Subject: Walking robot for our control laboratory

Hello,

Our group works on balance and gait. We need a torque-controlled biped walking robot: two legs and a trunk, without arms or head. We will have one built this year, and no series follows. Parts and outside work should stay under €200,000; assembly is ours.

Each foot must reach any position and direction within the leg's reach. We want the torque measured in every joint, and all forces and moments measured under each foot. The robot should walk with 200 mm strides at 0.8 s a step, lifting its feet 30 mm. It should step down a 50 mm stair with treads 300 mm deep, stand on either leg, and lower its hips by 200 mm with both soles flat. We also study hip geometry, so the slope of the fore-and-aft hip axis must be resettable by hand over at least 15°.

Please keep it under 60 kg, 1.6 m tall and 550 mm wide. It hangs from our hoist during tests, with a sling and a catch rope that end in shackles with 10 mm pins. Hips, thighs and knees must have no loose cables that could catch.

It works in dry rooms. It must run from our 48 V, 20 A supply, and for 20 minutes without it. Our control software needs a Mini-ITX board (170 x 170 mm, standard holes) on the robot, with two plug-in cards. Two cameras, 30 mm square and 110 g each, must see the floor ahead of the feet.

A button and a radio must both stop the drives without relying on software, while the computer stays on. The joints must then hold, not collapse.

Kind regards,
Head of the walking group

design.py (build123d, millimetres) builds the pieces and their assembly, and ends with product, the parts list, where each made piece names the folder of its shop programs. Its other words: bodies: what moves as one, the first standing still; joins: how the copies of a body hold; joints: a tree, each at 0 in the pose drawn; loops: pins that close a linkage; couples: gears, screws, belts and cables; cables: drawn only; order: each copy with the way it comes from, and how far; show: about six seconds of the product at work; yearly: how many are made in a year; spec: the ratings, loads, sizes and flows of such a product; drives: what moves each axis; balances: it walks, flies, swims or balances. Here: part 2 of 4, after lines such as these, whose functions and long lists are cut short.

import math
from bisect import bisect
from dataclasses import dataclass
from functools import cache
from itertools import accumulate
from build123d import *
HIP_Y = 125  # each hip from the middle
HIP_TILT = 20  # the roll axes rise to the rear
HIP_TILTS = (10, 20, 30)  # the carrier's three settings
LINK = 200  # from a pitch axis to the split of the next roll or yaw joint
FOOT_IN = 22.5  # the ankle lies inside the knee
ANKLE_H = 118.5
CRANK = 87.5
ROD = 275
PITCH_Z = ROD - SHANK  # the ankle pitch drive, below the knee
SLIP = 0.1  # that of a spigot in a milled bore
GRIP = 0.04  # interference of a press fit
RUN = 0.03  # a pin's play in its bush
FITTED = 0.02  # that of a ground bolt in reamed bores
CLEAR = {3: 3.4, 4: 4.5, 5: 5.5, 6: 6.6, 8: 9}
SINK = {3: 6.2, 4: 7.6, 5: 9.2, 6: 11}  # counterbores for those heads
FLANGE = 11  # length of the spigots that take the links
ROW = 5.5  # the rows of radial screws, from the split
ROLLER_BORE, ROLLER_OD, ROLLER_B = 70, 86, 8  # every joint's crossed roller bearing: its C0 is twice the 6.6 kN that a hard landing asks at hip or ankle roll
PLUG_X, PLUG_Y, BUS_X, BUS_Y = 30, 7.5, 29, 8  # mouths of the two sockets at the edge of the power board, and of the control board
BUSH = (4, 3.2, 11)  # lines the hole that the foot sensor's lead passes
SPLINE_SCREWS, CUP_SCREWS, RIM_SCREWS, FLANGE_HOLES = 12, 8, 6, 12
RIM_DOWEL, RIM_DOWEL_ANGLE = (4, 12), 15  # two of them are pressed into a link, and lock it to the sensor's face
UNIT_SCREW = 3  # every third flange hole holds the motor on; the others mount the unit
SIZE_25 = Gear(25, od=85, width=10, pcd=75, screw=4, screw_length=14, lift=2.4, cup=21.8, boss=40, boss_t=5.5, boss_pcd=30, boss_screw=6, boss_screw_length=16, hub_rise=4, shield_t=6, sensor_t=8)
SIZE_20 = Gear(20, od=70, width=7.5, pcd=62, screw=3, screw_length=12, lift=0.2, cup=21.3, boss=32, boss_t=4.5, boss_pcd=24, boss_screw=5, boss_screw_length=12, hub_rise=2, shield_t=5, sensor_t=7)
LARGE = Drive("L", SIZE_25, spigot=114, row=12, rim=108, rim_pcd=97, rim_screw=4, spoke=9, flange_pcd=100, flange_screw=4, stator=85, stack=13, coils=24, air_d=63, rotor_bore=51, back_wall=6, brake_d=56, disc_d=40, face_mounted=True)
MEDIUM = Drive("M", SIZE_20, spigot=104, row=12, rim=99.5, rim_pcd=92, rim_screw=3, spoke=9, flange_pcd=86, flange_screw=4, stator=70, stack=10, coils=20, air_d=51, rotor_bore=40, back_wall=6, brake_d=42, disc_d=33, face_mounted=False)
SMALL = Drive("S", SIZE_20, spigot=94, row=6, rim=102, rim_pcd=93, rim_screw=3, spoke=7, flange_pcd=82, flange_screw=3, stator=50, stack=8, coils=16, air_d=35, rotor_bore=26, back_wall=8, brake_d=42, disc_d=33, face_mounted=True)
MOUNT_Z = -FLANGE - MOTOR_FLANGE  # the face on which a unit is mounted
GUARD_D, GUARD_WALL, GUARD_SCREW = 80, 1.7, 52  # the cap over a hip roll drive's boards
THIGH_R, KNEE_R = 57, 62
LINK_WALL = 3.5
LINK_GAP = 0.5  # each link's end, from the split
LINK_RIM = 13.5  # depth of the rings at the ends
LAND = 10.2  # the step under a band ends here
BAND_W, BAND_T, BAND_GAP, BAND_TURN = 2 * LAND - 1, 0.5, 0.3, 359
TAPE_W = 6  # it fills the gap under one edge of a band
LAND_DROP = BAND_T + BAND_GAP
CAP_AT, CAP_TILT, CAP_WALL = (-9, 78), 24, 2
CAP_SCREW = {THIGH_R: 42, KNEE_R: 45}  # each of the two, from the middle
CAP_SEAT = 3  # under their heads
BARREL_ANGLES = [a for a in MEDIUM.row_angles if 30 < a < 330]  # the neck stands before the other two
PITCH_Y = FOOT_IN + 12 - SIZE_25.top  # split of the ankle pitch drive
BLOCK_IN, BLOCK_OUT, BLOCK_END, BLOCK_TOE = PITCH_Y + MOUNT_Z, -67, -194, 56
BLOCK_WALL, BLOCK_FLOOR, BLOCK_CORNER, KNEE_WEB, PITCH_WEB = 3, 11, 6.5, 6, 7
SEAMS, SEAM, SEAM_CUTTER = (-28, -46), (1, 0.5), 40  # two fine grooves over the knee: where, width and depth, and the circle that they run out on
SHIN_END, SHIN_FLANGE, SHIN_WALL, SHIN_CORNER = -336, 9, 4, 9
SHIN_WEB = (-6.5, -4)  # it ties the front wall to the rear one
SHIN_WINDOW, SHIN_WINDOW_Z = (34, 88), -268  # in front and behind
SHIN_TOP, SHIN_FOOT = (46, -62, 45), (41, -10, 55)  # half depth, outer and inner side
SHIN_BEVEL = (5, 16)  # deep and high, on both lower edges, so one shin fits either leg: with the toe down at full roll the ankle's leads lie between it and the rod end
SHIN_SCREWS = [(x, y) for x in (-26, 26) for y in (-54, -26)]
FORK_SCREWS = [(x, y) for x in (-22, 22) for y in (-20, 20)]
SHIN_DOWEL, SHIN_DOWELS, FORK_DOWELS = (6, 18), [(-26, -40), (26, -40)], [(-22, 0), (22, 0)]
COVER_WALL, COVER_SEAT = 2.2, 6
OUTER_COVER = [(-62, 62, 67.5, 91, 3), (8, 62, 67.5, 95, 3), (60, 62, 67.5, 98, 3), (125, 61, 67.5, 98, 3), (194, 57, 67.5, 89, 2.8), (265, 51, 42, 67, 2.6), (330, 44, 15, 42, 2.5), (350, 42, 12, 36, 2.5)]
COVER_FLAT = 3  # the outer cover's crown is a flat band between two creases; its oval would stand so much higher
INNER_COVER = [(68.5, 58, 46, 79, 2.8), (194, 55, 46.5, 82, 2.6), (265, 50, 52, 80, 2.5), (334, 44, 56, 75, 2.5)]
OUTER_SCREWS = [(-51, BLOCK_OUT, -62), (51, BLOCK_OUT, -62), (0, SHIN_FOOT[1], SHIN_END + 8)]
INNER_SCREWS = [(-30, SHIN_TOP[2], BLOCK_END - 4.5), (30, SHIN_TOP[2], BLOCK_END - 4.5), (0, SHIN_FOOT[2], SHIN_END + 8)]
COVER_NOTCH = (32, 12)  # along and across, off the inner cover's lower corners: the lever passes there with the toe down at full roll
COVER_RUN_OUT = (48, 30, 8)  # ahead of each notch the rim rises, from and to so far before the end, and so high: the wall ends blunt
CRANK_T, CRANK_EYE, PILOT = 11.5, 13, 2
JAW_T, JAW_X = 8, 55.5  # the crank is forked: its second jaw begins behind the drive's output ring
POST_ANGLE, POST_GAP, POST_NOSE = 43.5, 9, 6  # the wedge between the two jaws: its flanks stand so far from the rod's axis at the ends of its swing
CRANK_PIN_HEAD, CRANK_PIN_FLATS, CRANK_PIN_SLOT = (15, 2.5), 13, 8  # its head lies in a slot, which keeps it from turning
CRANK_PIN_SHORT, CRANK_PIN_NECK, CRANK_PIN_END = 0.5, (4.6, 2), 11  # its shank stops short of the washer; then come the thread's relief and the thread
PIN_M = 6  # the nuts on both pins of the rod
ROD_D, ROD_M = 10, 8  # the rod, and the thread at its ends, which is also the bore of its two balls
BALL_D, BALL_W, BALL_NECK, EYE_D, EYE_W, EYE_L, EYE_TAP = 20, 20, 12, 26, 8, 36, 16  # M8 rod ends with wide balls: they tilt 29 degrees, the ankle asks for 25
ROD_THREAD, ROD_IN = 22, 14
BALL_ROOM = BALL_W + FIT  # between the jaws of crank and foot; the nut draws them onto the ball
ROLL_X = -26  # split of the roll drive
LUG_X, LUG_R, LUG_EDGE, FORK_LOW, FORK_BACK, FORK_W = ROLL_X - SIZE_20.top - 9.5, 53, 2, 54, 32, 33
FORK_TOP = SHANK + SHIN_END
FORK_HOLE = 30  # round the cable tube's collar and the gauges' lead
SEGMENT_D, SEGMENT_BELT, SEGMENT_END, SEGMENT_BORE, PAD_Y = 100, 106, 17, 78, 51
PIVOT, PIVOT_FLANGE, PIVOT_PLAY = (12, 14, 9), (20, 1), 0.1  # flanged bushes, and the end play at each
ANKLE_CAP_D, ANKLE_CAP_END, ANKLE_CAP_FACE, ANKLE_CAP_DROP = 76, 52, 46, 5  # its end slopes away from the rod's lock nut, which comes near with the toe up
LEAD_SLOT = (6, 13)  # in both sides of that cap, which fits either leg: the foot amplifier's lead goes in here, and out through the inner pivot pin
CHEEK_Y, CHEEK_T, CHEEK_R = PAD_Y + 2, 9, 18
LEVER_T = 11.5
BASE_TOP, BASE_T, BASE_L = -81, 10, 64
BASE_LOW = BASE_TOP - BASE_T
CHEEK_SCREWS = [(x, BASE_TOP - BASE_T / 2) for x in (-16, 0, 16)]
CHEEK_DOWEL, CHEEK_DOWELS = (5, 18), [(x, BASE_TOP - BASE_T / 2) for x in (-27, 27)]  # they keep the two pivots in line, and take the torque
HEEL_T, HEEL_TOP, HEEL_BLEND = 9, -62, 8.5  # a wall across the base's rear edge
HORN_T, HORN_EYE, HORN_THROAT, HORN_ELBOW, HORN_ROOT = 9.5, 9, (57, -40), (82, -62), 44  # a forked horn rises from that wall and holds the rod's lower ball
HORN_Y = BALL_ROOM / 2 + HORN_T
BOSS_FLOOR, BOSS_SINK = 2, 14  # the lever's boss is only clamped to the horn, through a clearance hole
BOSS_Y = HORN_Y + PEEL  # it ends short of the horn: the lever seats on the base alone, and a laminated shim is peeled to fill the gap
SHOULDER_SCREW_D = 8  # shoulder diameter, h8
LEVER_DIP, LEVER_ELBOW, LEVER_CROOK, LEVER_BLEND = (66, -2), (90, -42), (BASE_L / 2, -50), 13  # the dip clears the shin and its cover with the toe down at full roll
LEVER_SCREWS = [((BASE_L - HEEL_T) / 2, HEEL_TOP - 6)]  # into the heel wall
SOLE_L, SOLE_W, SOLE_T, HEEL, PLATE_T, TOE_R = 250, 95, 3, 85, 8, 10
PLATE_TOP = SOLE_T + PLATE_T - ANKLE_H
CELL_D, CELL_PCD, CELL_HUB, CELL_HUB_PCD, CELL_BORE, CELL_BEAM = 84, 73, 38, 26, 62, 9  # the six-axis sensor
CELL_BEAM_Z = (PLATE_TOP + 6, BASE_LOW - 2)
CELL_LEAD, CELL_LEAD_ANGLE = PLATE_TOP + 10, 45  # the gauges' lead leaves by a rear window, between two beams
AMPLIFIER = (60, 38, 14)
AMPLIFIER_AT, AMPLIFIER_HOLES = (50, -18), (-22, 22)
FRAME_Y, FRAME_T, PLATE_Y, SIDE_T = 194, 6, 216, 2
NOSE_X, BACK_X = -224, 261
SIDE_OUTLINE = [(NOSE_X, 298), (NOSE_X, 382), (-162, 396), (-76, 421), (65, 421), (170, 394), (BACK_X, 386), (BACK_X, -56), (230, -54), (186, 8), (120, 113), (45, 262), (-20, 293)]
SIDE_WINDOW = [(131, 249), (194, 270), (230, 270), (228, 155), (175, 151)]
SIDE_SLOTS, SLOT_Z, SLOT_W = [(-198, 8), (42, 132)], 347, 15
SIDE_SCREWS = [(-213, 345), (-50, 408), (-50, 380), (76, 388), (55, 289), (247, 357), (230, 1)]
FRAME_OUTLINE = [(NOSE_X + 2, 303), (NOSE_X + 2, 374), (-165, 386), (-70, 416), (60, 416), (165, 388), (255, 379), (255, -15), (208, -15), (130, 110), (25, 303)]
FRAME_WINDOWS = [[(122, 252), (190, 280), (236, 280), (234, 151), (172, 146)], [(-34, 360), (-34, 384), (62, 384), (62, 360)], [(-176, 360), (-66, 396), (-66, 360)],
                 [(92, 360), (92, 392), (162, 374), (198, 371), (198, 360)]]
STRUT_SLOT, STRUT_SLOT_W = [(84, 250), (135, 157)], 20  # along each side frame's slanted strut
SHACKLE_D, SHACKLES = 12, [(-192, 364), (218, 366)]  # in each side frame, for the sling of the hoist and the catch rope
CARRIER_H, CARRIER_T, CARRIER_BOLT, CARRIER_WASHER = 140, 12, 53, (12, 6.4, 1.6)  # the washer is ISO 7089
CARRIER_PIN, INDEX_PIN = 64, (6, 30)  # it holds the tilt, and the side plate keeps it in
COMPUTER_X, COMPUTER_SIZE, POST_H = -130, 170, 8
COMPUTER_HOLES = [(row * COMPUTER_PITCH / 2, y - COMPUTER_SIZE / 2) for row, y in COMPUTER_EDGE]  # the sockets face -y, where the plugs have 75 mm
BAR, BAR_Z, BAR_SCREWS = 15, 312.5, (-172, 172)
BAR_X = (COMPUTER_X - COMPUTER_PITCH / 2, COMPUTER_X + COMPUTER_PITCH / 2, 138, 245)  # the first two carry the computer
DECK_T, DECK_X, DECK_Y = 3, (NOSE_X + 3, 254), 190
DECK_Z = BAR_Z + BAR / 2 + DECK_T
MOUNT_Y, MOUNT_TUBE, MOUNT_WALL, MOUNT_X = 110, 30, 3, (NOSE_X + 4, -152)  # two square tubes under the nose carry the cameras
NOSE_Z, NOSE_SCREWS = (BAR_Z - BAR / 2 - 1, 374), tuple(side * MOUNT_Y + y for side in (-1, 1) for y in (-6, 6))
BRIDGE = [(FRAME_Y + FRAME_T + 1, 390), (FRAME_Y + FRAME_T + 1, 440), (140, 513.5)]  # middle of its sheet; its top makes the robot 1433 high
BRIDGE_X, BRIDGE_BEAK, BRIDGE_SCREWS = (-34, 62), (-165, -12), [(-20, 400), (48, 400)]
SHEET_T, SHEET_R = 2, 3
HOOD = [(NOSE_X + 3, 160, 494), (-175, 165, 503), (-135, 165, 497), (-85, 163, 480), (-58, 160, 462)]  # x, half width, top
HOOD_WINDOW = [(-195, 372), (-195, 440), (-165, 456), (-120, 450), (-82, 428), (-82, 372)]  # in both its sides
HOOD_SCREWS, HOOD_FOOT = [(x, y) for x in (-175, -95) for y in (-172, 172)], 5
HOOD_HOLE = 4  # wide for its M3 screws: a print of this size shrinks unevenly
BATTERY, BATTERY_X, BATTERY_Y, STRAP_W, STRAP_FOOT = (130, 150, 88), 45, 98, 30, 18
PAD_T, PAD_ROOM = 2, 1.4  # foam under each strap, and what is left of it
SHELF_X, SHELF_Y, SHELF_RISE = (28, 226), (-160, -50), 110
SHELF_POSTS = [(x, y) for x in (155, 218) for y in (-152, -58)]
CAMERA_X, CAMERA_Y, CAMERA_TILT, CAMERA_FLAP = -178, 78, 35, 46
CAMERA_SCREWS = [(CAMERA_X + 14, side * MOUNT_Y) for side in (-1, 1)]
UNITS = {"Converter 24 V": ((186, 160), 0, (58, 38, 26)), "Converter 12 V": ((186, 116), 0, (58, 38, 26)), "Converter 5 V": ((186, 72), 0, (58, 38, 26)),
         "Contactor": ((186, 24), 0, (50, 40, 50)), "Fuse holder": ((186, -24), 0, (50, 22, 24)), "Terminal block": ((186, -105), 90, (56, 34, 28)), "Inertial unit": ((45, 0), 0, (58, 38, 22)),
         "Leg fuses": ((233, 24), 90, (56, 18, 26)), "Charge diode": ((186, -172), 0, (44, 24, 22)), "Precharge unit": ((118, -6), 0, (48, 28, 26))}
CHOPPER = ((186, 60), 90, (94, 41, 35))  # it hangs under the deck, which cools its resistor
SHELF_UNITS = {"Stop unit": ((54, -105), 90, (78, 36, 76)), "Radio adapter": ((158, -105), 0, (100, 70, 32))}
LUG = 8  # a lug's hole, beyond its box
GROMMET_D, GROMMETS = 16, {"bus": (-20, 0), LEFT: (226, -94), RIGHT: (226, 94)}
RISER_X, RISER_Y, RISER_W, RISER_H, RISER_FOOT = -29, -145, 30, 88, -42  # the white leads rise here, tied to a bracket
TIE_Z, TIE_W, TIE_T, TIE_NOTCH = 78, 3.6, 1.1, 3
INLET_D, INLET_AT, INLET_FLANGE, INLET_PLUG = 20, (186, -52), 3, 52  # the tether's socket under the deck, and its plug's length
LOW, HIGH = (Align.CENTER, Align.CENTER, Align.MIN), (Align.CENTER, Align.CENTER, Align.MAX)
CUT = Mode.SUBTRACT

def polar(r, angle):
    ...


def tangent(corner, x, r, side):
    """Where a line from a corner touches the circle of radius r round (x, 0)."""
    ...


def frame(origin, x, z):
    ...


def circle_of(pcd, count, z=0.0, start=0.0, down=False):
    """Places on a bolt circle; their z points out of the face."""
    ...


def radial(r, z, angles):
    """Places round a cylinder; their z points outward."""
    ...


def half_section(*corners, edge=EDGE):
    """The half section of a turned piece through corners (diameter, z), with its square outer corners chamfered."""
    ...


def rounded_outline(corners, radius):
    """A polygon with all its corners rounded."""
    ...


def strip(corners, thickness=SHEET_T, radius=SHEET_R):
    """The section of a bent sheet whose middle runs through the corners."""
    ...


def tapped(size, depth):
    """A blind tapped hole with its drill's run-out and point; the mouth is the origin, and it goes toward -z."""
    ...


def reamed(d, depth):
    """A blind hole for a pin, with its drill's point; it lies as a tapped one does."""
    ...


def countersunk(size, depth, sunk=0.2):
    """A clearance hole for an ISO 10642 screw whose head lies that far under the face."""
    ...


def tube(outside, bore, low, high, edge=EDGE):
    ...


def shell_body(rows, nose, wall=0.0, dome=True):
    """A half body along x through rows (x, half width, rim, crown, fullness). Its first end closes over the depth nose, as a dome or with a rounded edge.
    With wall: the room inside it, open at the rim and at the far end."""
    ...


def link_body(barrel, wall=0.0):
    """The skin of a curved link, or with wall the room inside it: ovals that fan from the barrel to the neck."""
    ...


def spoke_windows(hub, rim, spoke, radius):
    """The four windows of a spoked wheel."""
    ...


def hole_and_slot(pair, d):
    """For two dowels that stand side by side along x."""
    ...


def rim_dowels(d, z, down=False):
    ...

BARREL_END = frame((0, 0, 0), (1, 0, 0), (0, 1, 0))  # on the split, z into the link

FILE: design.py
NECK_END = frame((LINK, 0, 0), (0, 1, 0), (-1, 0, 0))
CAP_PLANE = Plane(origin=(*CAP_AT, 0), x_dir=(*polar(1, CAP_TILT), 0), z_dir=(*polar(1, CAP_TILT + 90), 0))


def link_ends(barrel):
    """Each end's place, outside radius, bore and screw angles."""
    return [(BARREL_END, barrel, (LARGE if barrel == KNEE_R else MEDIUM).spigot, BARREL_ANGLES), (NECK_END, THIGH_R, MEDIUM.spigot, MEDIUM.row_angles)]


def cap_screws(barrel):
    return [CAP_PLANE.location * Pos(0, side * CAP_SCREW[barrel]) for side in (-1, 1)]


def cap_bosses(barrel, low, high):
    with BuildPart() as bosses:
        with BuildSketch(CAP_PLANE.offset(low)):
            with Locations([(0, side * (CAP_SCREW[barrel] + 10)) for side in (-1, 1)]):
                SlotCenterToCenter(20, 9, rotation=90)
        extrude(amount=high - low)
    return bosses.part


def link_room(barrel):
    """The hollow of a link between its two end rings, less the bosses for the cap."""
    with BuildPart() as room:
        add(link_body(barrel, LINK_WALL))
        for end, r, bore, _ in link_ends(barrel):
            revolve(end * half_section((0, 0), (2 * r + 2, 0), (2 * r + 2, LINK_RIM + 4), (bore - 5, LINK_RIM), (0, LINK_RIM), edge=0), Axis(end), mode=CUT)
        add(cap_bosses(barrel, -8.5, 30), mode=CUT)
    return room.part


def link(barrel):
    with BuildPart() as shell:  # the pattern maker's fillets at the rings and bosses are left out
        add(link_body(barrel))
        for end, r, _, _ in link_ends(barrel):
            with Locations(end * Pos(0, 0, LINK_GAP)):
                Cylinder(r - LAND_DROP, LAND - LINK_GAP, align=LOW)  # the step under the band
        add(link_room(barrel), mode=CUT)
        with Locations(CAP_PLANE.location):
            Cylinder(80, 60, align=LOW, mode=CUT)  # the opening under the cap
        for end, r, bore, angles in link_ends(barrel):
            seat = half_section((0, 0), (bore + 2, 0), (bore, 1), (bore, FLANGE), (bore - 4, FLANGE), (bore - 4, LINK_RIM + 0.5), (0, LINK_RIM + 0.5), edge=0)
            revolve(end * seat, Axis(end), mode=CUT)
            with Locations([end * at for at in radial(r - LAND_DROP, ROW, angles)]):
                add(countersunk(3, 5), mode=CUT)
        with Locations(cap_screws(barrel)):
            add(tapped(3, 5.8), mode=CUT)
    return shell.part


def cap(barrel):
    with BuildPart() as dome:
        add(link_body(barrel))
        with Locations(CAP_PLANE.location):
            Cylinder(80, 60, align=LOW, mode=Mode.INTERSECT)
        add(link_body(barrel, CAP_WALL) - cap_bosses(barrel, -1, 30), mode=CUT)
        with Locations([at * Pos(0, 0, CAP_SEAT + 30) for at in cap_screws(barrel)]):
            CounterBoreHole(CLEAR[3] / 2, SINK[3] / 2, 30, 40)
    return dome.part


def band(r):
    """A thin strip that is sprung open and closes over the screw rows; peelable tape holds it to one link, and the other turns under it."""
    with BuildPart() as ring:
        revolve(tube(2 * r, 2 * (r - BAND_T), -BAND_W / 2, BAND_W / 2, edge=0), Axis.Z, BAND_TURN)
    return ring.part


def band_tape(r):
    with BuildPart() as tape:
        revolve(tube(2 * (r - BAND_T), 2 * (r - LAND_DROP), BAND_W / 2 - TAPE_W, BAND_W / 2, edge=0), Axis.Z, BAND_TURN)
    return tape.part


def make_thigh_link():
    return link(THIGH_R)


def make_knee_link():
    return link(KNEE_R)


def make_hip_cap():
    return cap(THIGH_R)


def make_knee_cap():
    return cap(KNEE_R)


def make_thigh_band():
    return band(THIGH_R)


def make_knee_band():
    return band(KNEE_R)


# ================================================================ shank
def across(y):
    """A plane square to the pitch axes, on which sketches are drawn in x and z; it extrudes toward -y."""
    return Plane.XZ.offset(-y)


def facing(x, y, z, way):
    """A place whose z points along y, to that side."""
    return frame((x, y, z), (1, 0, 0), (0, way, 0))


KNEE_OUTPUT = frame((0, 0, 0), (0, 0, 1), (0, -1, 0))
PITCH_DRIVE = frame((0, PITCH_Y, PITCH_Z), (0, 0, 1), (0, 1, 0))


def mount_holes(d, z):
    """Of the flange's holes: those that mount the unit, and those that hold its own screws."""
    places = circle_of(d.flange_pcd, FLANGE_HOLES, z, down=True)
    return [at for k, at in enumerate(places) if k % UNIT_SCREW], places[::UNIT_SCREW]


def block_outline(inset=0, floor=0, radius=6):
    """The knee block from the side, or with an inset its pocket."""
    r, toe = KNEE_R - inset, BLOCK_TOE - inset
    with BuildSketch() as outline:
        Circle(r)
        Polygon((-r, 0), (-r, PITCH_Z), (-toe, BLOCK_END + floor), (toe, BLOCK_END + floor), (r, PITCH_Z), (r, 0), align=None)
        fillet(outline.vertices().group_by(Axis.Y)[0], radius)
    return outline.sketch


def block_pocket(deeper=False):
    """The pocket passes round the two bosses for the cover; below them it is deeper."""
    boss_z = OUTER_SCREWS[0][2]
    with BuildSketch() as pocket:
        add(block_outline(BLOCK_WALL, BLOCK_FLOOR, BLOCK_CORNER))
        with Locations([(x + math.copysign(8, x), z) for x, _, z in OUTER_SCREWS[:2]]):
            SlotCenterToCenter(16, 10, mode=CUT)
        fillet([v for v in pocket.vertices() if abs(v.Y - boss_z) < 6 and abs(v.X) > KNEE_R - BLOCK_WALL - 0.1], BLOCK_CORNER)
        if deeper:
            Rectangle(2 * KNEE_R, 2 * (5 - boss_z), mode=CUT)
    return pocket.sketch


def make_knee_block():
    """Sits on the knee's output and holds the ankle pitch drive; it is the same for both legs."""
    web = -SIZE_25.top - KNEE_WEB
    with BuildPart() as block:
        extrude(across(BLOCK_IN) * block_outline(), BLOCK_IN - BLOCK_OUT, dir=(0, -1, 0))
        with BuildSketch(across(-LINK_GAP)):
            Circle(KNEE_R - LAND_DROP)  # collar under the band
        extrude(amount=-LINK_GAP - BLOCK_IN)
        for y in SEAMS:
            with BuildSketch(across(y + SEAM[0] / 2)):
                SlotArc(Edge.make_circle(KNEE_R - SEAM[1] + SEAM_CUTTER / 2, end_angle=180), SEAM_CUTTER)
            extrude(amount=SEAM[0], mode=CUT)
        with BuildSketch(across(-LINK_GAP)):
            Circle(LARGE.rim / 2)
        extrude(amount=SIZE_25.top - LINK_GAP, mode=CUT)
        for floor, deeper in ((web, False), (BLOCK_IN - PITCH_WEB, True)):
            extrude(across(floor) * block_pocket(deeper), floor - BLOCK_OUT, dir=(0, -1, 0), mode=CUT)
        with Locations(KNEE_OUTPUT):
            Hole(ROLLER_OD / 2 - 2, 50)  # clears the sensor's hub and spokes
        with Locations(PITCH_DRIVE):
            Hole(LARGE.motor_od / 2, 50)
        with Locations([KNEE_OUTPUT * at for at in circle_of(LARGE.rim_pcd, RIM_SCREWS, -web, 30)]):
            Hole(CLEAR[4] / 2, KNEE_WEB + 1)
        with Locations([KNEE_OUTPUT * at for at in rim_dowels(LARGE, -web)]):
            Hole(RIM_DOWEL[0] / 2, KNEE_WEB + 1)
        for places, size in zip(mount_holes(LARGE, MOUNT_Z - PITCH_WEB), (CLEAR[4], SINK[4])):
            with Locations([PITCH_DRIVE * at for at in places]):
                Hole(size / 2, PITCH_WEB + 1)
        with Locations([Pos(x, y, BLOCK_END) * Rot(180, 0, 0) for x, y in SHIN_SCREWS]):
            Hole(3, BLOCK_FLOOR + 1)
        with BuildSketch(Plane.XY.offset(BLOCK_END)):
            add(hole_and_slot(SHIN_DOWELS, SHIN_DOWEL[0]))
        extrude(amount=BLOCK_FLOOR + 1, mode=CUT)
        with Locations([facing(*at, -1) for at in OUTER_SCREWS[:2]]):
            add(tapped(3, 7), mode=CUT)
    return block.part


def make_shin():
    """A black frame that leans inward from the knee block to the ankle; the covers close its sides."""
    (deep, out, inner), (shallow, foot_out, foot_in) = SHIN_TOP, SHIN_FOOT
    top, low = BLOCK_END - SHIN_FLANGE, SHIN_END + SHIN_FLANGE + 3
    end, bevel_z = shallow - SHIN_BEVEL[0], SHIN_END + SHIN_BEVEL[1]
    bevel_x = shallow + (deep - shallow) * SHIN_BEVEL[1] / (BLOCK_END - SHIN_END)
    hollow = rounded_outline([(SHIN_WALL + 0.4 - deep, top), (SHIN_WALL - 0.4 - shallow, low), (shallow - SHIN_WALL + 0.4, low), (deep - SHIN_WALL - 0.4, top)], SHIN_CORNER)
    with BuildPart() as shin:
        with BuildSketch(Plane.YZ) as front:
            Polygon((out, BLOCK_END), (out, top), (foot_out, low + 3), (foot_out, SHIN_END), (foot_in, SHIN_END), (foot_in, low), (inner, top), (inner, BLOCK_END), align=None)
            fillet(front.vertices().sort_by_distance((foot_out, low + 3, 0))[0], SHIN_CORNER)
        extrude(amount=deep, both=True)
        with BuildSketch(Plane.XZ):
            Polygon((-deep, BLOCK_END), (-bevel_x, bevel_z), (-end, SHIN_END), (end, SHIN_END), (bevel_x, bevel_z), (deep, BLOCK_END), align=None)
            add(hollow, mode=CUT)
        extrude(amount=100, both=True, mode=Mode.INTERSECT)
        extrude(across(SHIN_WEB[1]) * hollow, SHIN_WEB[1] - SHIN_WEB[0], dir=(0, -1, 0))
        with BuildSketch(Plane.YZ):
            with Locations((FOOT_IN, SHIN_WINDOW_Z)):
                RectangleRounded(*SHIN_WINDOW, SHIN_CORNER)  # the leads to the ankle leave here
        extrude(amount=deep, both=True, mode=CUT)
        with Locations([(x, y, BLOCK_END) for x, y in SHIN_SCREWS]):
            Hole(CLEAR[6] / 2, SHIN_FLANGE + 1)
        with Locations([(x, y, BLOCK_END) for x, y in SHIN_DOWELS]):
            Hole(SHIN_DOWEL[0] / 2, SHIN_FLANGE + 1)
        with Locations([(x, 12, BLOCK_END) for x in (-17, 17)]):
            Hole(12.5, SHIN_FLANGE + 1)
        with Locations([Pos(x, y + FOOT_IN, SHIN_END) * Rot(180, 0, 0) for x, y in FORK_SCREWS]):
            Hole(3, low - SHIN_END + 1)
        with Locations([Pos(x, y + FOOT_IN, SHIN_END) * Rot(180, 0, 0) for x, y in FORK_DOWELS]):
            Hole(SHIN_DOWEL[0] / 2, low - SHIN_END + 1)
        with Locations([facing(*OUTER_SCREWS[2], -1), *[facing(*at, 1) for at in INNER_SCREWS]]):
            add(tapped(3, 7), mode=CUT)
    return shin.part


DIAGONAL = 45  # the long cover lies across the printer's bed
INNER_COVER_AT = frame((0, 0, 0), (0, 0, -1), (0, 1, 0))  # x down the shank, z away from it
OUTER_COVER_AT = frame((0, 0, 0), (0, 0, -1), (0, -1, 0)) * Rot(0, 0, -DIAGONAL)


def cover_body(rows, flat, wall=0.0):
    """A shank cover's skin, or with wall the room inside it; with flat, so much is pared off its crown."""
    with BuildPart() as body:
        add(shell_body([(x, half, rim, crown + flat, n) for x, half, rim, crown, n in rows], rows[0][1], wall))
        if flat:
            with BuildSketch(Plane.XZ):
                with BuildLine():
                    roof = Spline([(x + 5 * (k == len(rows) - 1) - 5 * (k == 0), crown - 1.1 * wall) for k, (x, _, _, crown, _) in enumerate(rows)])
                    Polyline(roof @ 1, ((roof @ 1).X, 120), ((roof @ 0).X, 120), roof @ 0)
                make_face()
            extrude(amount=KNEE_R + 5, both=True, mode=CUT)
    return body.part


def shank_cover(rows, screws, flat=0):
    seats = [(-z, x, abs(y)) for x, y, z in screws]
    with BuildPart() as cover:
        with Locations(seats):
            Cylinder(5, 60, align=LOW)
        add(cover_body(rows, flat, COVER_WALL / 2), mode=Mode.INTERSECT)
        with Locations(seats):
            Cylinder(4.5, COVER_SEAT + 3, align=LOW)
        add(cover_body(rows, flat) - cover_body(rows, flat, COVER_WALL))
        with Locations([(x, y, z + COVER_SEAT + 50) for x, y, z in seats]):
            CounterBoreHole(CLEAR[3] / 2, SINK[3] / 2, 50, 60)
    return cover.part


def make_outer_cover():
    shell = shank_cover(OUTER_COVER, OUTER_SCREWS, COVER_FLAT)
    with BuildPart() as cover:
        add(shell, rotation=(0, 0, DIAGONAL))
    return cover.part


def make_inner_cover():
    shell, (end, half, rim, *_), (along, wide) = shank_cover(INNER_COVER, INNER_SCREWS), INNER_COVER[-1], COVER_NOTCH
    start, top, rise = COVER_RUN_OUT
    with BuildPart() as cover:
        add(shell)
        with BuildSketch() as corners:
            Polygon((end - 2 * along, half + wide), (end + along, half - 2 * wide), (end + along, half + wide), align=None)
            mirror(corners.sketch, Plane.XZ)
        extrude(amount=100, mode=CUT)
        with BuildSketch(*(Plane.XZ.offset(side * half) for side in (-1, 1))):
            Polygon((end - start, rim - 4), (end, rim - 4), (end, rim + rise), (end - top, rim + rise), align=None)
        extrude(amount=wide, both=True, mode=CUT)
    return cover.part


JAW_Z = -BALL_ROOM - JAW_T
POST_TIP = CRANK - POST_GAP / math.sin(math.radians(POST_ANGLE))  # where the wedge's two flanks would meet
CRANK_PIN_Z = JAW_Z + CRANK_PIN_SHORT  # the end of the pin's shank


def make_crank():
    """Its face z = 0 and a second jaw hold the rod's upper ball between them; the recess takes the sensor's rim."""
    r = LARGE.rim / 2 + 3
    (x0, y0), (x1, y1), (back, half) = polar(r, 22), polar(CRANK_EYE, 77), polar(r, POST_ANGLE)
    with BuildPart() as crank:
        with BuildSketch() as outline:
            Circle(r)
            with Locations((CRANK, 0)):
                Circle(CRANK_EYE)
            Polygon((x0, -y0), (CRANK + x1, -y1), (CRANK + x1, y1), (x0, y0), align=None)
            fillet([v for v in outline.vertices() if abs(v.X - x0) < 0.01], 15)
        extrude(amount=CRANK_T)
        with BuildSketch():
            add(outline.sketch)
            split(bisect_by=Plane.YZ.offset(JAW_X))
        extrude(amount=JAW_Z)
        with BuildSketch() as slot:
            Polygon((POST_TIP - back, half), (POST_TIP, 0), (POST_TIP - back, -half), (CRANK + r, -half), (CRANK + r, half), align=None)
            fillet(slot.vertices().sort_by_distance((POST_TIP, 0, 0))[0], POST_NOSE)
        extrude(amount=-BALL_ROOM, mode=CUT)
        Cylinder(LARGE.rim / 2, PILOT, align=LOW, mode=CUT)
        Hole(ROLLER_OD / 2 - 2)
        with Locations(circle_of(LARGE.rim_pcd, RIM_SCREWS, CRANK_T, 30)):
            CounterBoreHole(CLEAR[4] / 2, SINK[4] / 2, 4.2)
        with Locations(rim_dowels(LARGE, CRANK_T)):
            Hole(RIM_DOWEL[0] / 2)
        with Locations((CRANK, 0, CRANK_T)):
            Hole(ROD_M / 2)
        with BuildSketch(Plane.XY.offset(CRANK_T)):
            with Locations((CRANK, 0)):
                SlotCenterToCenter(CRANK_PIN_SLOT, CRANK_PIN_FLATS + SLIP)
        extrude(amount=-CRANK_PIN_HEAD[1], mode=CUT)
    return crank.part


def make_crank_pin():
    """A fitted bolt through both jaws of the crank. Its ground shank has no step where it bends: the rod's 2900 N ask 29 MPa of shear and 280 MPa of bending at most."""
    (head, sunk), (neck, relief), shank, end = CRANK_PIN_HEAD, CRANK_PIN_NECK, ROD_M - FITTED, CRANK_PIN_Z - CRANK_PIN_END
    with BuildPart() as pin:
        revolve(half_section(
            (0, end), (PIN_M - 1.4, end), (PIN_M, end + 0.7), (PIN_M, CRANK_PIN_Z - relief), (neck, CRANK_PIN_Z - relief), (neck, CRANK_PIN_Z), (shank, CRANK_PIN_Z),
            (shank, CRANK_T - sunk), (head, CRANK_T - sunk), (head, CRANK_T), (0, CRANK_T)), Axis.Z)
        with Locations([(0, side * (CRANK_PIN_FLATS / 2 + 1), CRANK_T) for side in (-1, 1)]):
            Box(head, 2, sunk, align=HIGH, mode=CUT)
    return pin.part


ROD_L = ROD - 2 * (EYE_L - ROD_IN)


def make_rod():
    """Half a turn of a rod end sets the foot by 0.4 degrees."""
    end = [(0, 0), (ROD_M, 0), (ROD_M, ROD_THREAD + 3), (ROD_D, ROD_THREAD + 5)]
    with BuildPart() as rod:
        revolve(half_section(*end, *[(d, ROD_L - z) for d, z in end[::-1]], edge=0.8), Axis.Z)
    return rod.part


def make_rod_end_eye():
    """The ball's axis is y; the tapped shank points to -z."""
    with BuildPart() as eye:
        with Locations(Rot(90, 0, 0)):
            Cylinder(EYE_D / 2, EYE_W)
        revolve(half_section((0, -11), (EYE_W - 1, -11), (12.5, -18), (12.5, -EYE_L), (0, -EYE_L)), Axis.Z)
        Sphere(BALL_D / 2 + 0.04, mode=CUT)
        with Locations((0, 0, -EYE_L)):
            Cylinder(ROD_M / 2, EYE_TAP, align=LOW, mode=CUT)
    return eye.part


def make_rod_end_ball():
    with BuildPart() as ball:
        Sphere(BALL_D / 2)
        Cylinder(BALL_NECK / 2, BALL_W)
        Hole(ROD_M / 2 + 0.02)
    return ball.part


# ================================================================ ankle and foot
ROLL_DRIVE = frame((ROLL_X, 0, 0), (0, 0, 1), (-1, 0, 0))
LUG_SEAT = ROLL_X - SIZE_20.top


def make_ankle_fork():
    """Hangs under the shin; its round lug is screwed to the roll drive's output."""
    inside = LUG_SEAT + PILOT
    with BuildPart() as fork:
        with BuildSketch(Plane.YZ.offset(LUG_X)):
            Circle(LUG_R)
            shoulder = tangent((FORK_W, FORK_TOP), 0, LUG_R, -1)
            Polygon((-shoulder[0], shoulder[1]), shoulder, (FORK_W, FORK_TOP), (-FORK_W, FORK_TOP), align=None)
        extrude(amount=inside - LUG_X)
        chamfer([e for e in fork.edges().group_by(Axis.X)[0] if e.center().Z < FORK_TOP - 1], LUG_EDGE)  # the foot's base swings past this edge
        with Locations((inside, 0, FORK_LOW)):
            Box(FORK_BACK - inside, 2 * FORK_W, FORK_TOP - FORK_LOW, align=(Align.MIN, Align.CENTER, Align.MIN))
        with Locations(ROLL_DRIVE * Pos(0, 0, SIZE_20.top)):
            Cylinder(SMALL.rim / 2, PILOT, align=HIGH, mode=CUT)
            Cylinder(ROLLER_OD / 2 - 3, 5, align=LOW, mode=CUT)  # clears the sensor's hub, spokes and lead
            Hole(FORK_HOLE / 2, 12)
        with Locations([ROLL_DRIVE * at for at in circle_of(SMALL.rim_pcd, RIM_SCREWS, ROLL_X - LUG_X, 30)]):
            CounterBoreHole(CLEAR[4] / 2, SINK[4] / 2, 4.2, 11)
        with Locations([ROLL_DRIVE * at for at in rim_dowels(SMALL, ROLL_X - LUG_X)]):
            Hole(RIM_DOWEL[0] / 2, 11)
        with Locations([Pos(x, y, FORK_LOW) * Rot(180, 0, 0) for x, y in FORK_SCREWS]):
            CounterBoreHole(CLEAR[6] / 2, SINK[6] / 2, 6.2, 11)
        with BuildSketch(Plane.XY.offset(FORK_TOP)):
            add(hole_and_slot(FORK_DOWELS, SHIN_DOWEL[0]))
        extrude(amount=FORK_LOW - FORK_TOP - 1, mode=CUT)
    return fork.part


SEGMENT_BACK = ROLL_X - SEGMENT_END
CAP_PCD = SEGMENT_BORE + 9


def pivot_places(y):
    """The two pitch pivots in the roll drive's frame; their z points outward."""
    return radial(y, ROLL_X, (90, 270))

def make_ankle_segment():
    """Surrounds the roll drive, in whose frame it is drawn, and holds the two pitch bushes."""
    heads = MOUNT_Z - 4
    with BuildPart() as segment:
        revolve(half_section(
            (SMALL.spigot, -LINK_GAP), (SEGMENT_D, -LINK_GAP), (SEGMENT_D, -FLANGE), (SEGMENT_BELT, -FLANGE), (SEGMENT_BELT, SEGMENT_BACK + 2), (SEGMENT_BELT - 4, SEGMENT_BACK),
            (SEGMENT_BORE, SEGMENT_BACK), (SEGMENT_BORE, heads), (SMALL.spigot - 5.5, heads), (SMALL.spigot - 5.5, -FLANGE), (SMALL.spigot, -FLANGE)), Axis.Z)
        with Locations(radial(PAD_Y, ROLL_X, (0, 90, 180, 270))):
            Box(60, 60, 10, align=LOW, mode=CUT)
        with Locations(pivot_places(PAD_Y)):
            CounterSinkHole(PIVOT[1] / 2, PIVOT[1] / 2 + 1, PAD_Y / 2, counter_sink_angle=90)
        with Locations(radial(SEGMENT_D / 2, -ROW, SMALL.row_angles)):
            add(countersunk(3, 4), mode=CUT)
        with Locations(circle_of(CAP_PCD, 4, SEGMENT_BACK, 45, down=True)):
            add(tapped(3, 6), mode=CUT)
    return segment.part


def make_ankle_cap():
    """Black hood over the roll drive's boards."""
    end = ROLL_X - ANKLE_CAP_END
    with BuildPart() as hood:
        revolve(half_section((ANKLE_CAP_D - 4, SEGMENT_BACK), (CAP_PCD + 8, SEGMENT_BACK), (CAP_PCD + 8, SEGMENT_BACK - 3), (ANKLE_CAP_D, SEGMENT_BACK - 3), (ANKLE_CAP_D, end + ANKLE_CAP_DROP),
                             (ANKLE_CAP_FACE, end), (0, end), (0, end + 1.6), (ANKLE_CAP_FACE, end + 1.6), (ANKLE_CAP_D - 4, end + ANKLE_CAP_DROP + 1.1)), Axis.Z)
        with PolarLocations(CAP_PCD / 2, 4, 45):
            Hole(CLEAR[3] / 2)
        with BuildSketch(Plane.YZ):
            with Locations((0, SMALL.board2_z + 0.5)):
                RectangleRounded(2 * PLUG_Y + 13, 17, 3)  # the plugs are reached through it
        extrude(amount=ANKLE_CAP_D / 2, mode=CUT)
        with BuildSketch(Plane.XZ):
            with Locations((0, SEGMENT_BACK - 3.5 - LEAD_SLOT[1] / 2)):
                RectangleRounded(*LEAD_SLOT, 2)
        extrude(amount=ANKLE_CAP_D / 2, both=True, mode=CUT)
    return hood.part


def make_pivot_pin():
    """z = 0 is the segment's flat; the collar runs on the bush's flange and stops the pin in its cheek."""
    (bore, _, length), (collar, flange), cheek = PIVOT, PIVOT_FLANGE, CHEEK_Y - PAD_Y
    with BuildPart() as pin:
        revolve(half_section((6, flange - length), (bore - RUN, flange - length), (bore - RUN, flange + PIVOT_PLAY), (collar - 1, flange + PIVOT_PLAY), (collar - 1, cheek),
                             (bore + GRIP, cheek), (bore + GRIP, cheek + CHEEK_T), (6, cheek + CHEEK_T)), Axis.Z)
    return pin.part


def make_pivot_bush():
    (bore, outside, length), (rim, flange) = PIVOT, PIVOT_FLANGE
    with BuildPart() as bush:
        revolve(half_section((bore, flange - length), (outside + GRIP, flange - length), (outside + GRIP, 0), (rim, 0), (rim, flange), (bore, flange)), Axis.Z)
    return bush.part


def cheek_holes(screws):
    with BuildSketch() as holes:
        Circle(PIVOT[0] / 2)
        with Locations(screws):
            Circle(CLEAR[5] / 2)
        add(hole_and_slot(CHEEK_DOWELS, CHEEK_DOWEL[0]))
    return holes.sketch


def make_foot_cheek():
    """The outer one; z = 0 is its inner face."""
    shoulder = polar(CHEEK_R, 10)
    with BuildPart() as cheek:
        with BuildSketch():
            Circle(CHEEK_R)
            Polygon((-shoulder[0], shoulder[1]), (-BASE_L / 2, BASE_TOP), (-BASE_L / 2, BASE_LOW), (BASE_L / 2, BASE_LOW), (BASE_L / 2, BASE_TOP), shoulder, align=None)
            add(cheek_holes(CHEEK_SCREWS), mode=CUT)
            add(rounded_outline([(-11, -25), (-19, -72), (19, -72), (11, -25)], 5), mode=CUT)
        extrude(amount=CHEEK_T)
    return cheek.part


def foot_lever():
    """The inner cheek: its arm reaches behind the roll drive, and its boss out to the base's horn, which it braces sideways."""
    toe, reach = (-BASE_L / 2, BASE_TOP), CHEEK_Y - BOSS_Y
    with BuildPart() as lever:
        with BuildSketch() as plate:
            with BuildLine():
                flank = Polyline(tangent(toe, 0, CHEEK_R, -1), toe, (-BASE_L / 2, BASE_LOW), (BASE_L / 2, BASE_LOW), LEVER_CROOK, LEVER_ELBOW, tangent(LEVER_ELBOW, CRANK, CRANK_EYE, 1))
                brow = Polyline(tangent(LEVER_DIP, CRANK, CRANK_EYE, -1), LEVER_DIP, tangent(LEVER_DIP, 0, CHEEK_R, 1))
                ThreePointArc(flank @ 1, (CRANK, CRANK_EYE), brow @ 0)
                ThreePointArc(brow @ 1, (0, CHEEK_R), flank @ 0)
            make_face()
            for corner in (LEVER_CROOK, LEVER_ELBOW, LEVER_DIP):
                fillet(plate.vertices().sort_by_distance((*corner, 0))[0], LEVER_BLEND)
            add(cheek_holes(CHEEK_SCREWS + LEVER_SCREWS), mode=CUT)
            with Locations([(AMPLIFIER_AT[0] + x, AMPLIFIER_AT[1]) for x in AMPLIFIER_HOLES]):
                Circle(1.5, mode=CUT)
        extrude(amount=LEVER_T)
        with Locations((CRANK, 0, 0)):
            Cylinder(HORN_EYE, reach, align=HIGH)  # with the toe down at full roll, the roll drive's leads lie between it and the shin
        with Locations((CRANK, 0, LEVER_T)):
            CounterBoreHole(CLEAR[SHOULDER_SCREW_D] / 2, BOSS_SINK / 2, LEVER_T + reach - BOSS_FLOOR)
    return lever.part


def make_foot_lever_right():
    return foot_lever()


def make_foot_lever_left():
    with BuildPart() as lever:
        add(mirror(foot_lever(), Plane.XY, mode=Mode.PRIVATE))
    return lever.part


def foot_base():
    """The left one: the lever is on its side +y. The horn's two jaws hold the rod, which stands over the roll axis."""
    rear, wall = BASE_L / 2, BASE_L / 2 - HEEL_T
    with BuildPart() as base:
        with BuildSketch(across(CHEEK_Y)) as angle:
            Polygon((-rear, BASE_LOW), (rear, BASE_LOW), (rear, HEEL_TOP), (wall, HEEL_TOP), (wall, BASE_TOP), (-rear, BASE_TOP), align=None)
            fillet(angle.vertices().sort_by_distance((wall, BASE_TOP, 0))[0], HEEL_BLEND)
        extrude(amount=2 * CHEEK_Y)
        with BuildSketch(across(HORN_Y)) as horn:
            with BuildLine():
                flanks = Polyline(tangent(HORN_THROAT, CRANK, HORN_EYE, -1), HORN_THROAT, (wall, HEEL_TOP), (wall, BASE_LOW), (rear, BASE_LOW), HORN_ELBOW, tangent(HORN_ELBOW, CRANK, HORN_EYE, 1))
                ThreePointArc(flanks @ 1, (CRANK, HORN_EYE), flanks @ 0)
            make_face()
            for corner in (HORN_THROAT, HORN_ELBOW):
                fillet(horn.vertices().sort_by_distance((*corner, 0))[0], LEVER_BLEND)
            with Locations((CRANK, 0)):
                Circle(SHOULDER_SCREW_D / 2, mode=CUT)
        extrude(amount=2 * HORN_Y)
        with Locations((HORN_ROOT, 0, 0)):
            Box(CRANK, BALL_ROOM, -2 * BASE_LOW, align=(Align.MIN, Align.CENTER, Align.CENTER), mode=CUT)
        with Locations((0, 0, BASE_LOW)):
            Cylinder(CELL_HUB / 2, 1, align=LOW, mode=CUT)
        with Locations(circle_of(CELL_HUB_PCD, 4, BASE_TOP, 45)):
            CounterBoreHole(CLEAR[5] / 2, SINK[5] / 2, 5.2, BASE_T + 1)
        with Locations([facing(x, side * CHEEK_Y, z, side) for side, screws in ((-1, CHEEK_SCREWS), (1, CHEEK_SCREWS + LEVER_SCREWS)) for x, z in screws]):
            add(tapped(5, 10), mode=CUT)
        with Locations([facing(x, side * CHEEK_Y, z, side) for x, z in CHEEK_DOWELS for side in (-1, 1)]):
            add(reamed(CHEEK_DOWEL[0], CHEEK_DOWEL[1] / 2 + 1), mode=CUT)
    return base.part


def make_foot_base_left():
    return foot_base()


def make_foot_base_right():
    with BuildPart() as base:
        add(mirror(foot_base(), Plane.XZ, mode=Mode.PRIVATE))
    return base.part


def make_foot_sensor():
    """The six-axis sensor's flexure: a ring on the foot plate, and a hub on four gauged beams."""
    low, (under, top) = PLATE_TOP - 1, CELL_BEAM_Z
    with BuildPart() as cell:
        revolve(half_section((CELL_BORE + 2, low), (CELL_D - SLIP, low), (CELL_D - SLIP, top), (CELL_HUB - SLIP, top), (CELL_HUB - SLIP, BASE_LOW + 1), (10, BASE_LOW + 1), (10, under), (CELL_BORE + 2, under)), Axis.Z)
        extrude(spoke_windows(CELL_HUB + 2, CELL_BORE, CELL_BEAM, 3.5), -ANKLE_H, dir=(0, 0, 1), mode=CUT)
        with PolarLocations(CELL_HUB_PCD / 2, 4, 45):
            Hole(2.5)
        with Locations(circle_of(CELL_PCD, 6, low, down=True)):
            add(tapped(5, 10.5), mode=CUT)
        with Locations(radial(CELL_D / 2, CELL_LEAD, (-CELL_LEAD_ANGLE, CELL_LEAD_ANGLE))):
            Hole(BUSH[0] / 2, (CELL_D - CELL_BORE) / 2 + 2)  # right through the ring, for the gauges' lead on either foot
    return cell.part


def sole_outline():
    with BuildSketch() as outline:
        with Locations((HEEL - SOLE_L / 2, 0)):
            RectangleRounded(SOLE_L, SOLE_W, TOE_R)
    return outline.sketch


def make_foot_plate():
    with BuildPart() as plate:
        extrude(Plane.XY.offset(PLATE_TOP) * sole_outline(), -PLATE_T)
        with BuildSketch(Plane.XY.offset(PLATE_TOP)):
            with Locations([(x, y) for x in (-72, -119) for y in (-21, 21)]):
                RectangleRounded(41, 31, 8)
            with Locations((63, -21), (63, 21)):
                RectangleRounded(28, 31, 8)
        extrude(amount=3 - PLATE_T, mode=CUT)
        with Locations((0, 0, PLATE_TOP)):
            Cylinder(CELL_D / 2, 1, align=HIGH, mode=CUT)
        with Locations([(HEEL - SOLE_L + 13, y) for y in (-30, 0, 30)]):
            Hole(5)
        with Locations(circle_of(CELL_PCD, 6, PLATE_TOP - PLATE_T, down=True)):
            add(countersunk(5, PLATE_T), mode=CUT)
    return plate.part


def make_sole():
    with BuildPart() as sole:
        extrude(sole_outline(), SOLE_T)
    return sole.part


def make_foot_amplifier():
    with BuildPart() as box:
        with BuildSketch():
            RectangleRounded(*AMPLIFIER[:2], 9)
        extrude(amount=AMPLIFIER[2])
        chamfer(box.edges().group_by(Axis.Z)[-1], 1.5)
        with Locations([(x, 0, AMPLIFIER[2]) for x in AMPLIFIER_HOLES]):
            CounterBoreHole(CLEAR[3] / 2, SINK[3] / 2, 4)
    return box.part


# ================================================================ trunk
ROLL_AXIS = (math.cos(math.radians(HIP_TILT)), 0, math.sin(math.radians(HIP_TILT)))
CARRIER_MID = polar(LINK - MOUNT_Z + CARRIER_T / 2, HIP_TILT)


def carrier_bolts(tilt, radii=(0, -CARRIER_BOLT, CARRIER_BOLT)):
    """The pivot bolt and the two that clamp the carrier, or other places on its edge, in x and z."""
    return [tuple(m + v for m, v in zip(CARRIER_MID, polar(r, tilt + 90))) for r in radii]


def lug_holes(at, turn, size):
    return [tuple(a + v for a, v in zip(at, polar(side * (size[0] / 2 + LUG - 3), turn))) for side in (-1, 1)]


def make_side_plate():
    with BuildPart() as plate:
        with BuildSketch():
            add(rounded_outline(SIDE_OUTLINE, 14))
            add(rounded_outline(SIDE_WINDOW, 8), mode=CUT)
            for front, rear in SIDE_SLOTS:
                with Locations(((front + rear) / 2, SLOT_Z)):
                    SlotOverall(rear - front, SLOT_W, mode=CUT)
            with Locations(SIDE_SCREWS):
                Circle(CLEAR[5] / 2, mode=CUT)
        extrude(amount=SIDE_T)
    return plate.part


def make_side_frame():
    with BuildPart() as plate:
        with BuildSketch():
            add(rounded_outline(FRAME_OUTLINE, 8))
            for window in FRAME_WINDOWS:
                add(rounded_outline(window, 3.5), mode=CUT)
            SlotArc(Edge.make_line(*STRUT_SLOT), STRUT_SLOT_W, mode=CUT)
            with Locations([CARRIER_MID, *[(x, BAR_Z) for x in BAR_X]]):
                Circle(CLEAR[6] / 2, mode=CUT)
            for places in zip(*(carrier_bolts(tilt)[1:] for tilt in HIP_TILTS)):  # the clamp bolts stay in while the tilt is set, and the slots' ends stop the trunk
                SlotArc(Edge.make_three_point_arc(*places), CLEAR[6], mode=CUT)
            with Locations(SHACKLES):
                Circle(SHACKLE_D / 2, mode=CUT)
            with Locations([at for tilt in HIP_TILTS for at in carrier_bolts(tilt, [CARRIER_PIN])]):
                Circle(INDEX_PIN[0] / 2, mode=CUT)
            with Locations(SIDE_SCREWS + BRIDGE_SCREWS):
                Circle(2.5, mode=CUT)
        extrude(amount=FRAME_T)
    return plate.part


def make_hip_carrier():
    """Holds both hip roll drives. x is up, y across, and z = 0 is the face that they seat on."""
    with BuildPart() as carrier:
        Box(CARRIER_H, 2 * FRAME_Y, CARRIER_T, align=HIGH)
        with BuildSketch(Plane.XY.offset(-CARRIER_T)):
            with Locations((-33, 0), (33, 0)):
                RectangleRounded(58, 140, 10)
        extrude(amount=CARRIER_T - 3, mode=CUT)
        with Locations((0, -HIP_Y), (0, HIP_Y)):
            Hole(MEDIUM.motor_od / 2)
            for places, size in zip(mount_holes(MEDIUM, 0), (CLEAR[4], SINK[4])):
                with Locations(places):
                    Hole(size / 2)
        with Locations([facing(x, side * FRAME_Y, -CARRIER_T / 2, side) for x in (-CARRIER_BOLT, 0, CARRIER_BOLT) for side in (-1, 1)]):
            add(tapped(6, 14.5), mode=CUT)
        with Locations([facing(CARRIER_PIN, side * FRAME_Y, -CARRIER_T / 2, side) for side in (-1, 1)]):
            add(reamed(INDEX_PIN[0], 11), mode=CUT)
        with Locations([Pos(0, side * HIP_Y + y, -CARRIER_T) * Rot(180, 0, 0) for side in (-1, 1) for y in (-GUARD_SCREW, GUARD_SCREW)]):
            add(tapped(3, 6), mode=CUT)
    return carrier.part


def make_hip_roll_cap():
    """Guards the boards behind the carrier; it is drawn in the roll drive's frame."""
    seat, end, bore = MOUNT_Z - CARRIER_T, MEDIUM.end - 5.3, GUARD_D - 2 * GUARD_WALL
    with BuildPart() as guard:
        with Locations((0, 0, seat)):
            Box(10, 2 * GUARD_SCREW + 10, 3, align=HIGH)
            Box(10, GUARD_D + 6, 9, align=HIGH)
            Cylinder(bore / 2, 9, align=HIGH, mode=CUT)
        revolve(half_section((bore, seat - 5), (GUARD_D, seat - 5), (GUARD_D, end + 4), (GUARD_D - 8 - 2 * GUARD_WALL, end - GUARD_WALL), (20, end - GUARD_WALL), (20, end),
                             (bore - 9.4, end), (bore, end + 4.7)), Axis.Z)
        with Locations((GUARD_D / 2, 0, MEDIUM.board_z + 3)):
            Box(26, 2 * PLUG_Y + 13, 40, align=HIGH, mode=CUT)  # the plugs are reached through it
        with Locations((0, -GUARD_SCREW), (0, GUARD_SCREW)):
            Hole(CLEAR[3] / 2)
    return guard.part


def make_cross_bar():
    with BuildPart() as bar:
        Box(BAR, 2 * FRAME_Y, BAR)
        with Locations([facing(0, side * FRAME_Y, 0, side) for side in (-1, 1)]):
            add(tapped(6, 13.5), mode=CUT)
        with Locations([(0, y) for y in BAR_SCREWS + NOSE_SCREWS]):
            Hole(2)
        with Locations([(0, y) for _, y in COMPUTER_HOLES[:3]]):
            Hole(1.5)
    return bar.part


STRAP_SCREWS = [(BATTERY_X + x * (BATTERY[0] / 2 + STRAP_FOOT - 5), y * BATTERY_Y) for x in (-1, 1) for y in (-1, 1)]
RISER_SCREWS = [(RISER_FOOT + 5, RISER_Y + y) for y in (-9, 9)]
COMPUTER_SCREWS = [(COMPUTER_X + x, y) for x, y in COMPUTER_HOLES]


def make_deck():
    with BuildPart() as deck:
        with BuildSketch():
            with Locations((sum(DECK_X) / 2, 0)):
                RectangleRounded(DECK_X[1] - DECK_X[0], 2 * DECK_Y, 6)
            with Locations([(BATTERY_X, side * BATTERY_Y) for side in (-1, 1)]):
                RectangleRounded(BATTERY[0] - 26, BATTERY[1] - 26, 12, mode=CUT)
            with Locations([(COMPUTER_X, side * 116) for side in (-1, 1)]):
                RectangleRounded(120, 56, 12, mode=CUT)  # air for the computer
            with Locations(list(GROMMETS.values())):
                Circle(GROMMET_D / 2, mode=CUT)
            for places, d in (([INLET_AT], INLET_D + 0.2), ([(x, y) for x in BAR_X for y in BAR_SCREWS], CLEAR[4]), (SHELF_POSTS, CLEAR[5]), (COMPUTER_SCREWS, CLEAR[3])):
                with Locations(places):
                    Circle(d / 2, mode=CUT)
            with Locations(STRAP_SCREWS + HOOD_SCREWS + RISER_SCREWS + [at for unit in (*UNITS.values(), CHOPPER) for at in lug_holes(*unit)]):
                Circle(1.5, mode=CUT)
        extrude(amount=DECK_T)
    return deck.part


def make_shelf():
    with BuildPart() as shelf:
        with BuildSketch():
            with Locations((sum(SHELF_X) / 2, sum(SHELF_Y) / 2)):
                RectangleRounded(SHELF_X[1] - SHELF_X[0], SHELF_Y[1] - SHELF_Y[0], 6)
            with Locations(SHELF_POSTS):
                Circle(CLEAR[5] / 2, mode=CUT)
            with Locations([at for unit in SHELF_UNITS.values() for at in lug_holes(*unit)]):
                Circle(1.5, mode=CUT)
        extrude(amount=DECK_T)
    return shelf.part


NOSE_FACE = NOSE_X + SHEET_T / 2
NOSE_BENDS = [(BAR_X[0] + BAR / 2, NOSE_Z[0]), (NOSE_FACE, NOSE_Z[0]), (NOSE_FACE, NOSE_Z[1])]
BRIDGE_BENDS = [*[(-y, z) for y, z in BRIDGE], *BRIDGE[::-1]]


def make_nose_cover():
    with BuildPart() as nose:
        extrude(Plane.XZ * strip(NOSE_BENDS), FRAME_Y - 1, both=True)
        with Locations([(BAR_X[0], y, NOSE_Z[0]) for y in NOSE_SCREWS]):
            Hole(CLEAR[4] / 2, SHEET_T)
    return nose.part


def make_bridge():
    """The blue arch over the batteries; its roof reaches forward over the hood."""
    knee, ridge = Vector(0, *BRIDGE[1]), Vector(0, *BRIDGE[2])
    slope = (ridge - knee).length
    with BuildPart() as bridge:
        extrude(Plane.YZ.offset(BRIDGE_BEAK[0]) * strip(BRIDGE_BENDS), BRIDGE_X[1] - BRIDGE_BEAK[0], dir=(1, 0, 0))
        for side in (-1, 1):
            up = Vector(0, side * (ridge - knee).Y, (ridge - knee).Z).normalized()
            with BuildSketch(Plane(origin=(0, side * knee.Y, knee.Z), x_dir=(1, 0, 0), z_dir=Vector(1, 0, 0).cross(up))):
                Polygon((BRIDGE_BEAK[0] - 1, -80), (BRIDGE_X[0], -80), (BRIDGE_X[0], 6), (BRIDGE_X[0] - 35, 0.55 * slope), (BRIDGE_BEAK[0], slope - 12), (BRIDGE_BEAK[0] - 1, slope - 12), align=None)
                Polygon((BRIDGE_X[1], 6), (BRIDGE_X[1] + 1, 6), (BRIDGE_X[1] + 1, slope + 9), (BRIDGE_BEAK[1], slope + 9), (BRIDGE_BEAK[1], slope - 6), align=None)
            extrude(amount=45, both=True, mode=CUT)
        with Locations((BRIDGE_BEAK[1], 0, ridge.Z)):
            Box(100, 2 * ridge.Y, 10, align=(Align.MIN, Align.CENTER, Align.CENTER), mode=CUT)
        with Locations([facing(x, 0, z, 1) for x, z in BRIDGE_SCREWS]):
            Hole(CLEAR[5] / 2, PLATE_Y)
    return bridge.part


def make_hood():
    """Black cover of the computer, open at the rear for air and leads."""
    rows = [(x, half, DECK_Z, top, 4) for x, half, top in HOOD]
    with BuildPart() as hood:
        add(shell_body(rows, 30, dome=False))
        with BuildSketch(Plane.XY.offset(DECK_Z)):
            with Locations([(x, y - math.copysign(8, y)) for x, y in HOOD_SCREWS]):
                SlotCenterToCenter(16, 14, rotation=90)
        extrude(amount=HOOD_FOOT)
        add(shell_body(rows, 30, SHEET_T, dome=False), mode=CUT)
        with BuildSketch(Plane.YZ.offset(HOOD[0][0] - 1)):
            with Locations((0, DECK_Z + 80)):
                with GridLocations(16, 1, 11, 1):
                    SlotOverall(50, 5, rotation=90)  # air inlet
        extrude(amount=8, mode=CUT)
        extrude(Plane.XZ * rounded_outline(HOOD_WINDOW, 12), DECK_Y, both=True, mode=CUT)
        with Locations([(x, y, DECK_Z) for x, y in HOOD_SCREWS]):
            Hole(HOOD_HOLE / 2, HOOD_FOOT + 1)
    return hood.part


STRAP_LEG = (BATTERY[0] + SHEET_T) / 2
STRAP_SIDE = [(STRAP_LEG + STRAP_FOOT, SHEET_T / 2), (STRAP_LEG, SHEET_T / 2), (STRAP_LEG, BATTERY[2] - SHEET_T / 2)]
STRAP_BENDS = [*[(-x, z) for x, z in STRAP_SIDE], *STRAP_SIDE[::-1]]


def make_battery_strap():
    with BuildPart() as strap:
        extrude(Plane.XZ * strip(STRAP_BENDS), STRAP_W / 2, both=True)
        with Locations([(u - BATTERY_X, 0) for u, _ in STRAP_SCREWS[::2]]):
            Hole(CLEAR[3] / 2)
    return strap.part


RISER_FACE = RISER_X + 2.6
RISER_BENDS = [(RISER_FOOT, SHEET_T / 2), (RISER_FACE + SHEET_T / 2, SHEET_T / 2), (RISER_FACE + SHEET_T / 2, RISER_H)]


def make_lead_bracket():
    """Takes a pull on the hanging leads off the computer's sockets."""
    with BuildPart() as bracket:
        extrude(Plane.XZ * strip(RISER_BENDS), RISER_W / 2, both=True)
        with Locations([(RISER_FACE, side * RISER_W / 2, TIE_Z) for side in (-1, 1)]):
            Box(3 * SHEET_T, 2 * TIE_NOTCH, TIE_W + 0.6, mode=CUT)
        with Locations([(x, y - RISER_Y) for x, y in RISER_SCREWS]):
            Hole(CLEAR[3] / 2, 2 * SHEET_T)
    return bracket.part


MOUNT_TOP = NOSE_Z[0] - SHEET_T / 2
CAMERA_TOP = MOUNT_TOP - MOUNT_TUBE - SHEET_T / 2
CAMERA_WAY = Vector(-math.sin(math.radians(CAMERA_TILT)), 0, -math.cos(math.radians(CAMERA_TILT)))  # the line of sight
CAMERA_BEND = Vector(CAMERA_X, 0, CAMERA_TOP)
CAMERA_SEAT = frame(CAMERA_BEND + CAMERA_WAY * (CAMERA_FLAP / 2 + 3), CAMERA_WAY, CAMERA_WAY.cross(Vector(0, -1, 0))) * Pos(0, 0, SHEET_T / 2)
CAMERA_TIP = CAMERA_BEND + CAMERA_WAY * CAMERA_FLAP
BRACKET_BENDS = [(CAMERA_X + 24, CAMERA_TOP), (CAMERA_X, CAMERA_TOP), (CAMERA_TIP.X, CAMERA_TIP.Z)]


def make_camera_mount():
    """z = 0 is its top; the key reaches the two screws there through the holes beneath them."""
    with BuildPart() as mount:
        with BuildSketch(Plane.YZ.offset(MOUNT_X[0])):
            with Locations((0, -MOUNT_TUBE / 2)):
                Rectangle(MOUNT_TUBE, MOUNT_TUBE)
                Rectangle(MOUNT_TUBE - 2 * MOUNT_WALL, MOUNT_TUBE - 2 * MOUNT_WALL, mode=CUT)
        extrude(amount=MOUNT_X[1] - MOUNT_X[0])
        with Locations([Pos(BAR_X[0], y - MOUNT_Y, -MOUNT_TUBE) * Rot(180, 0, 0) for y in NOSE_SCREWS[2:]]):
            CounterBoreHole(CLEAR[4] / 2, 4.25, MOUNT_WALL + 1)
        with Locations(Pos(CAMERA_SCREWS[0][0], 0, -MOUNT_TUBE) * Rot(180, 0, 0)):
            Hole(1.5, MOUNT_WALL + 1)
    return mount.part


def make_camera_bracket():
    with BuildPart() as bracket:
        extrude(Plane.XZ * strip(BRACKET_BENDS), MOUNT_Y + MOUNT_TUBE / 3, both=True)
        with Locations([(x, y, CAMERA_TOP) for x, y in CAMERA_SCREWS]):
            Hole(CLEAR[3] / 2, SHEET_T)
        with Locations([CAMERA_SEAT * Pos(x, side * CAMERA_Y) for x in (-10, 10) for side in (-1, 1)]):
            Hole(CLEAR[3] / 2, SHEET_T + 1)
    return bracket.part


# ================================================================ trunk: bought pieces
def make_camera():
    with BuildPart() as camera:
        Box(40, 30, 30, align=LOW)
        chamfer(camera.edges().filter_by(Axis.X), 2)
        with Locations(Pos(20, 0, 16) * Rot(0, 90, 0)):
            add(Solid.revolve(half_section((0, 0), (20, 0), (20, 6), (27, 6), (27, 18), (25, 18), (25, 22), (27, 22), (27, 32), (21, 32), (21, 29), (0, 29)), 360, Axis.Z))
        with Locations((-10, 0), (10, 0)):
            Cylinder(1.5, 6, align=LOW, mode=CUT)
    return camera.part


def make_battery():
    with BuildPart() as block:
        Box(*BATTERY, align=LOW)
        fillet(block.edges().filter_by(Axis.Z), 6)
        with Locations((0, 0, BATTERY[2])):
            Box(BATTERY[0], STRAP_W + 0.6, SHEET_T + PAD_ROOM, align=HIGH, mode=CUT)  # the strap's groove
            with Locations((50, -50), (50, 50)):
                Cylinder(7, 5, align=LOW)  # terminals
        with Locations([Pos(side * BATTERY[0] / 2, 0, BATTERY[2] - SHEET_T) * Rot(0, 45, 0) for side in (-1, 1)]):
            Box(4, STRAP_W + 0.6, 4, mode=CUT)
    return block.part


def make_battery_pad():
    with BuildPart() as pad:
        with Locations((0, 0, BATTERY[2] - SHEET_T)):
            Box(BATTERY[0] - 20, STRAP_W - 5, PAD_T, align=HIGH)
    return pad.part
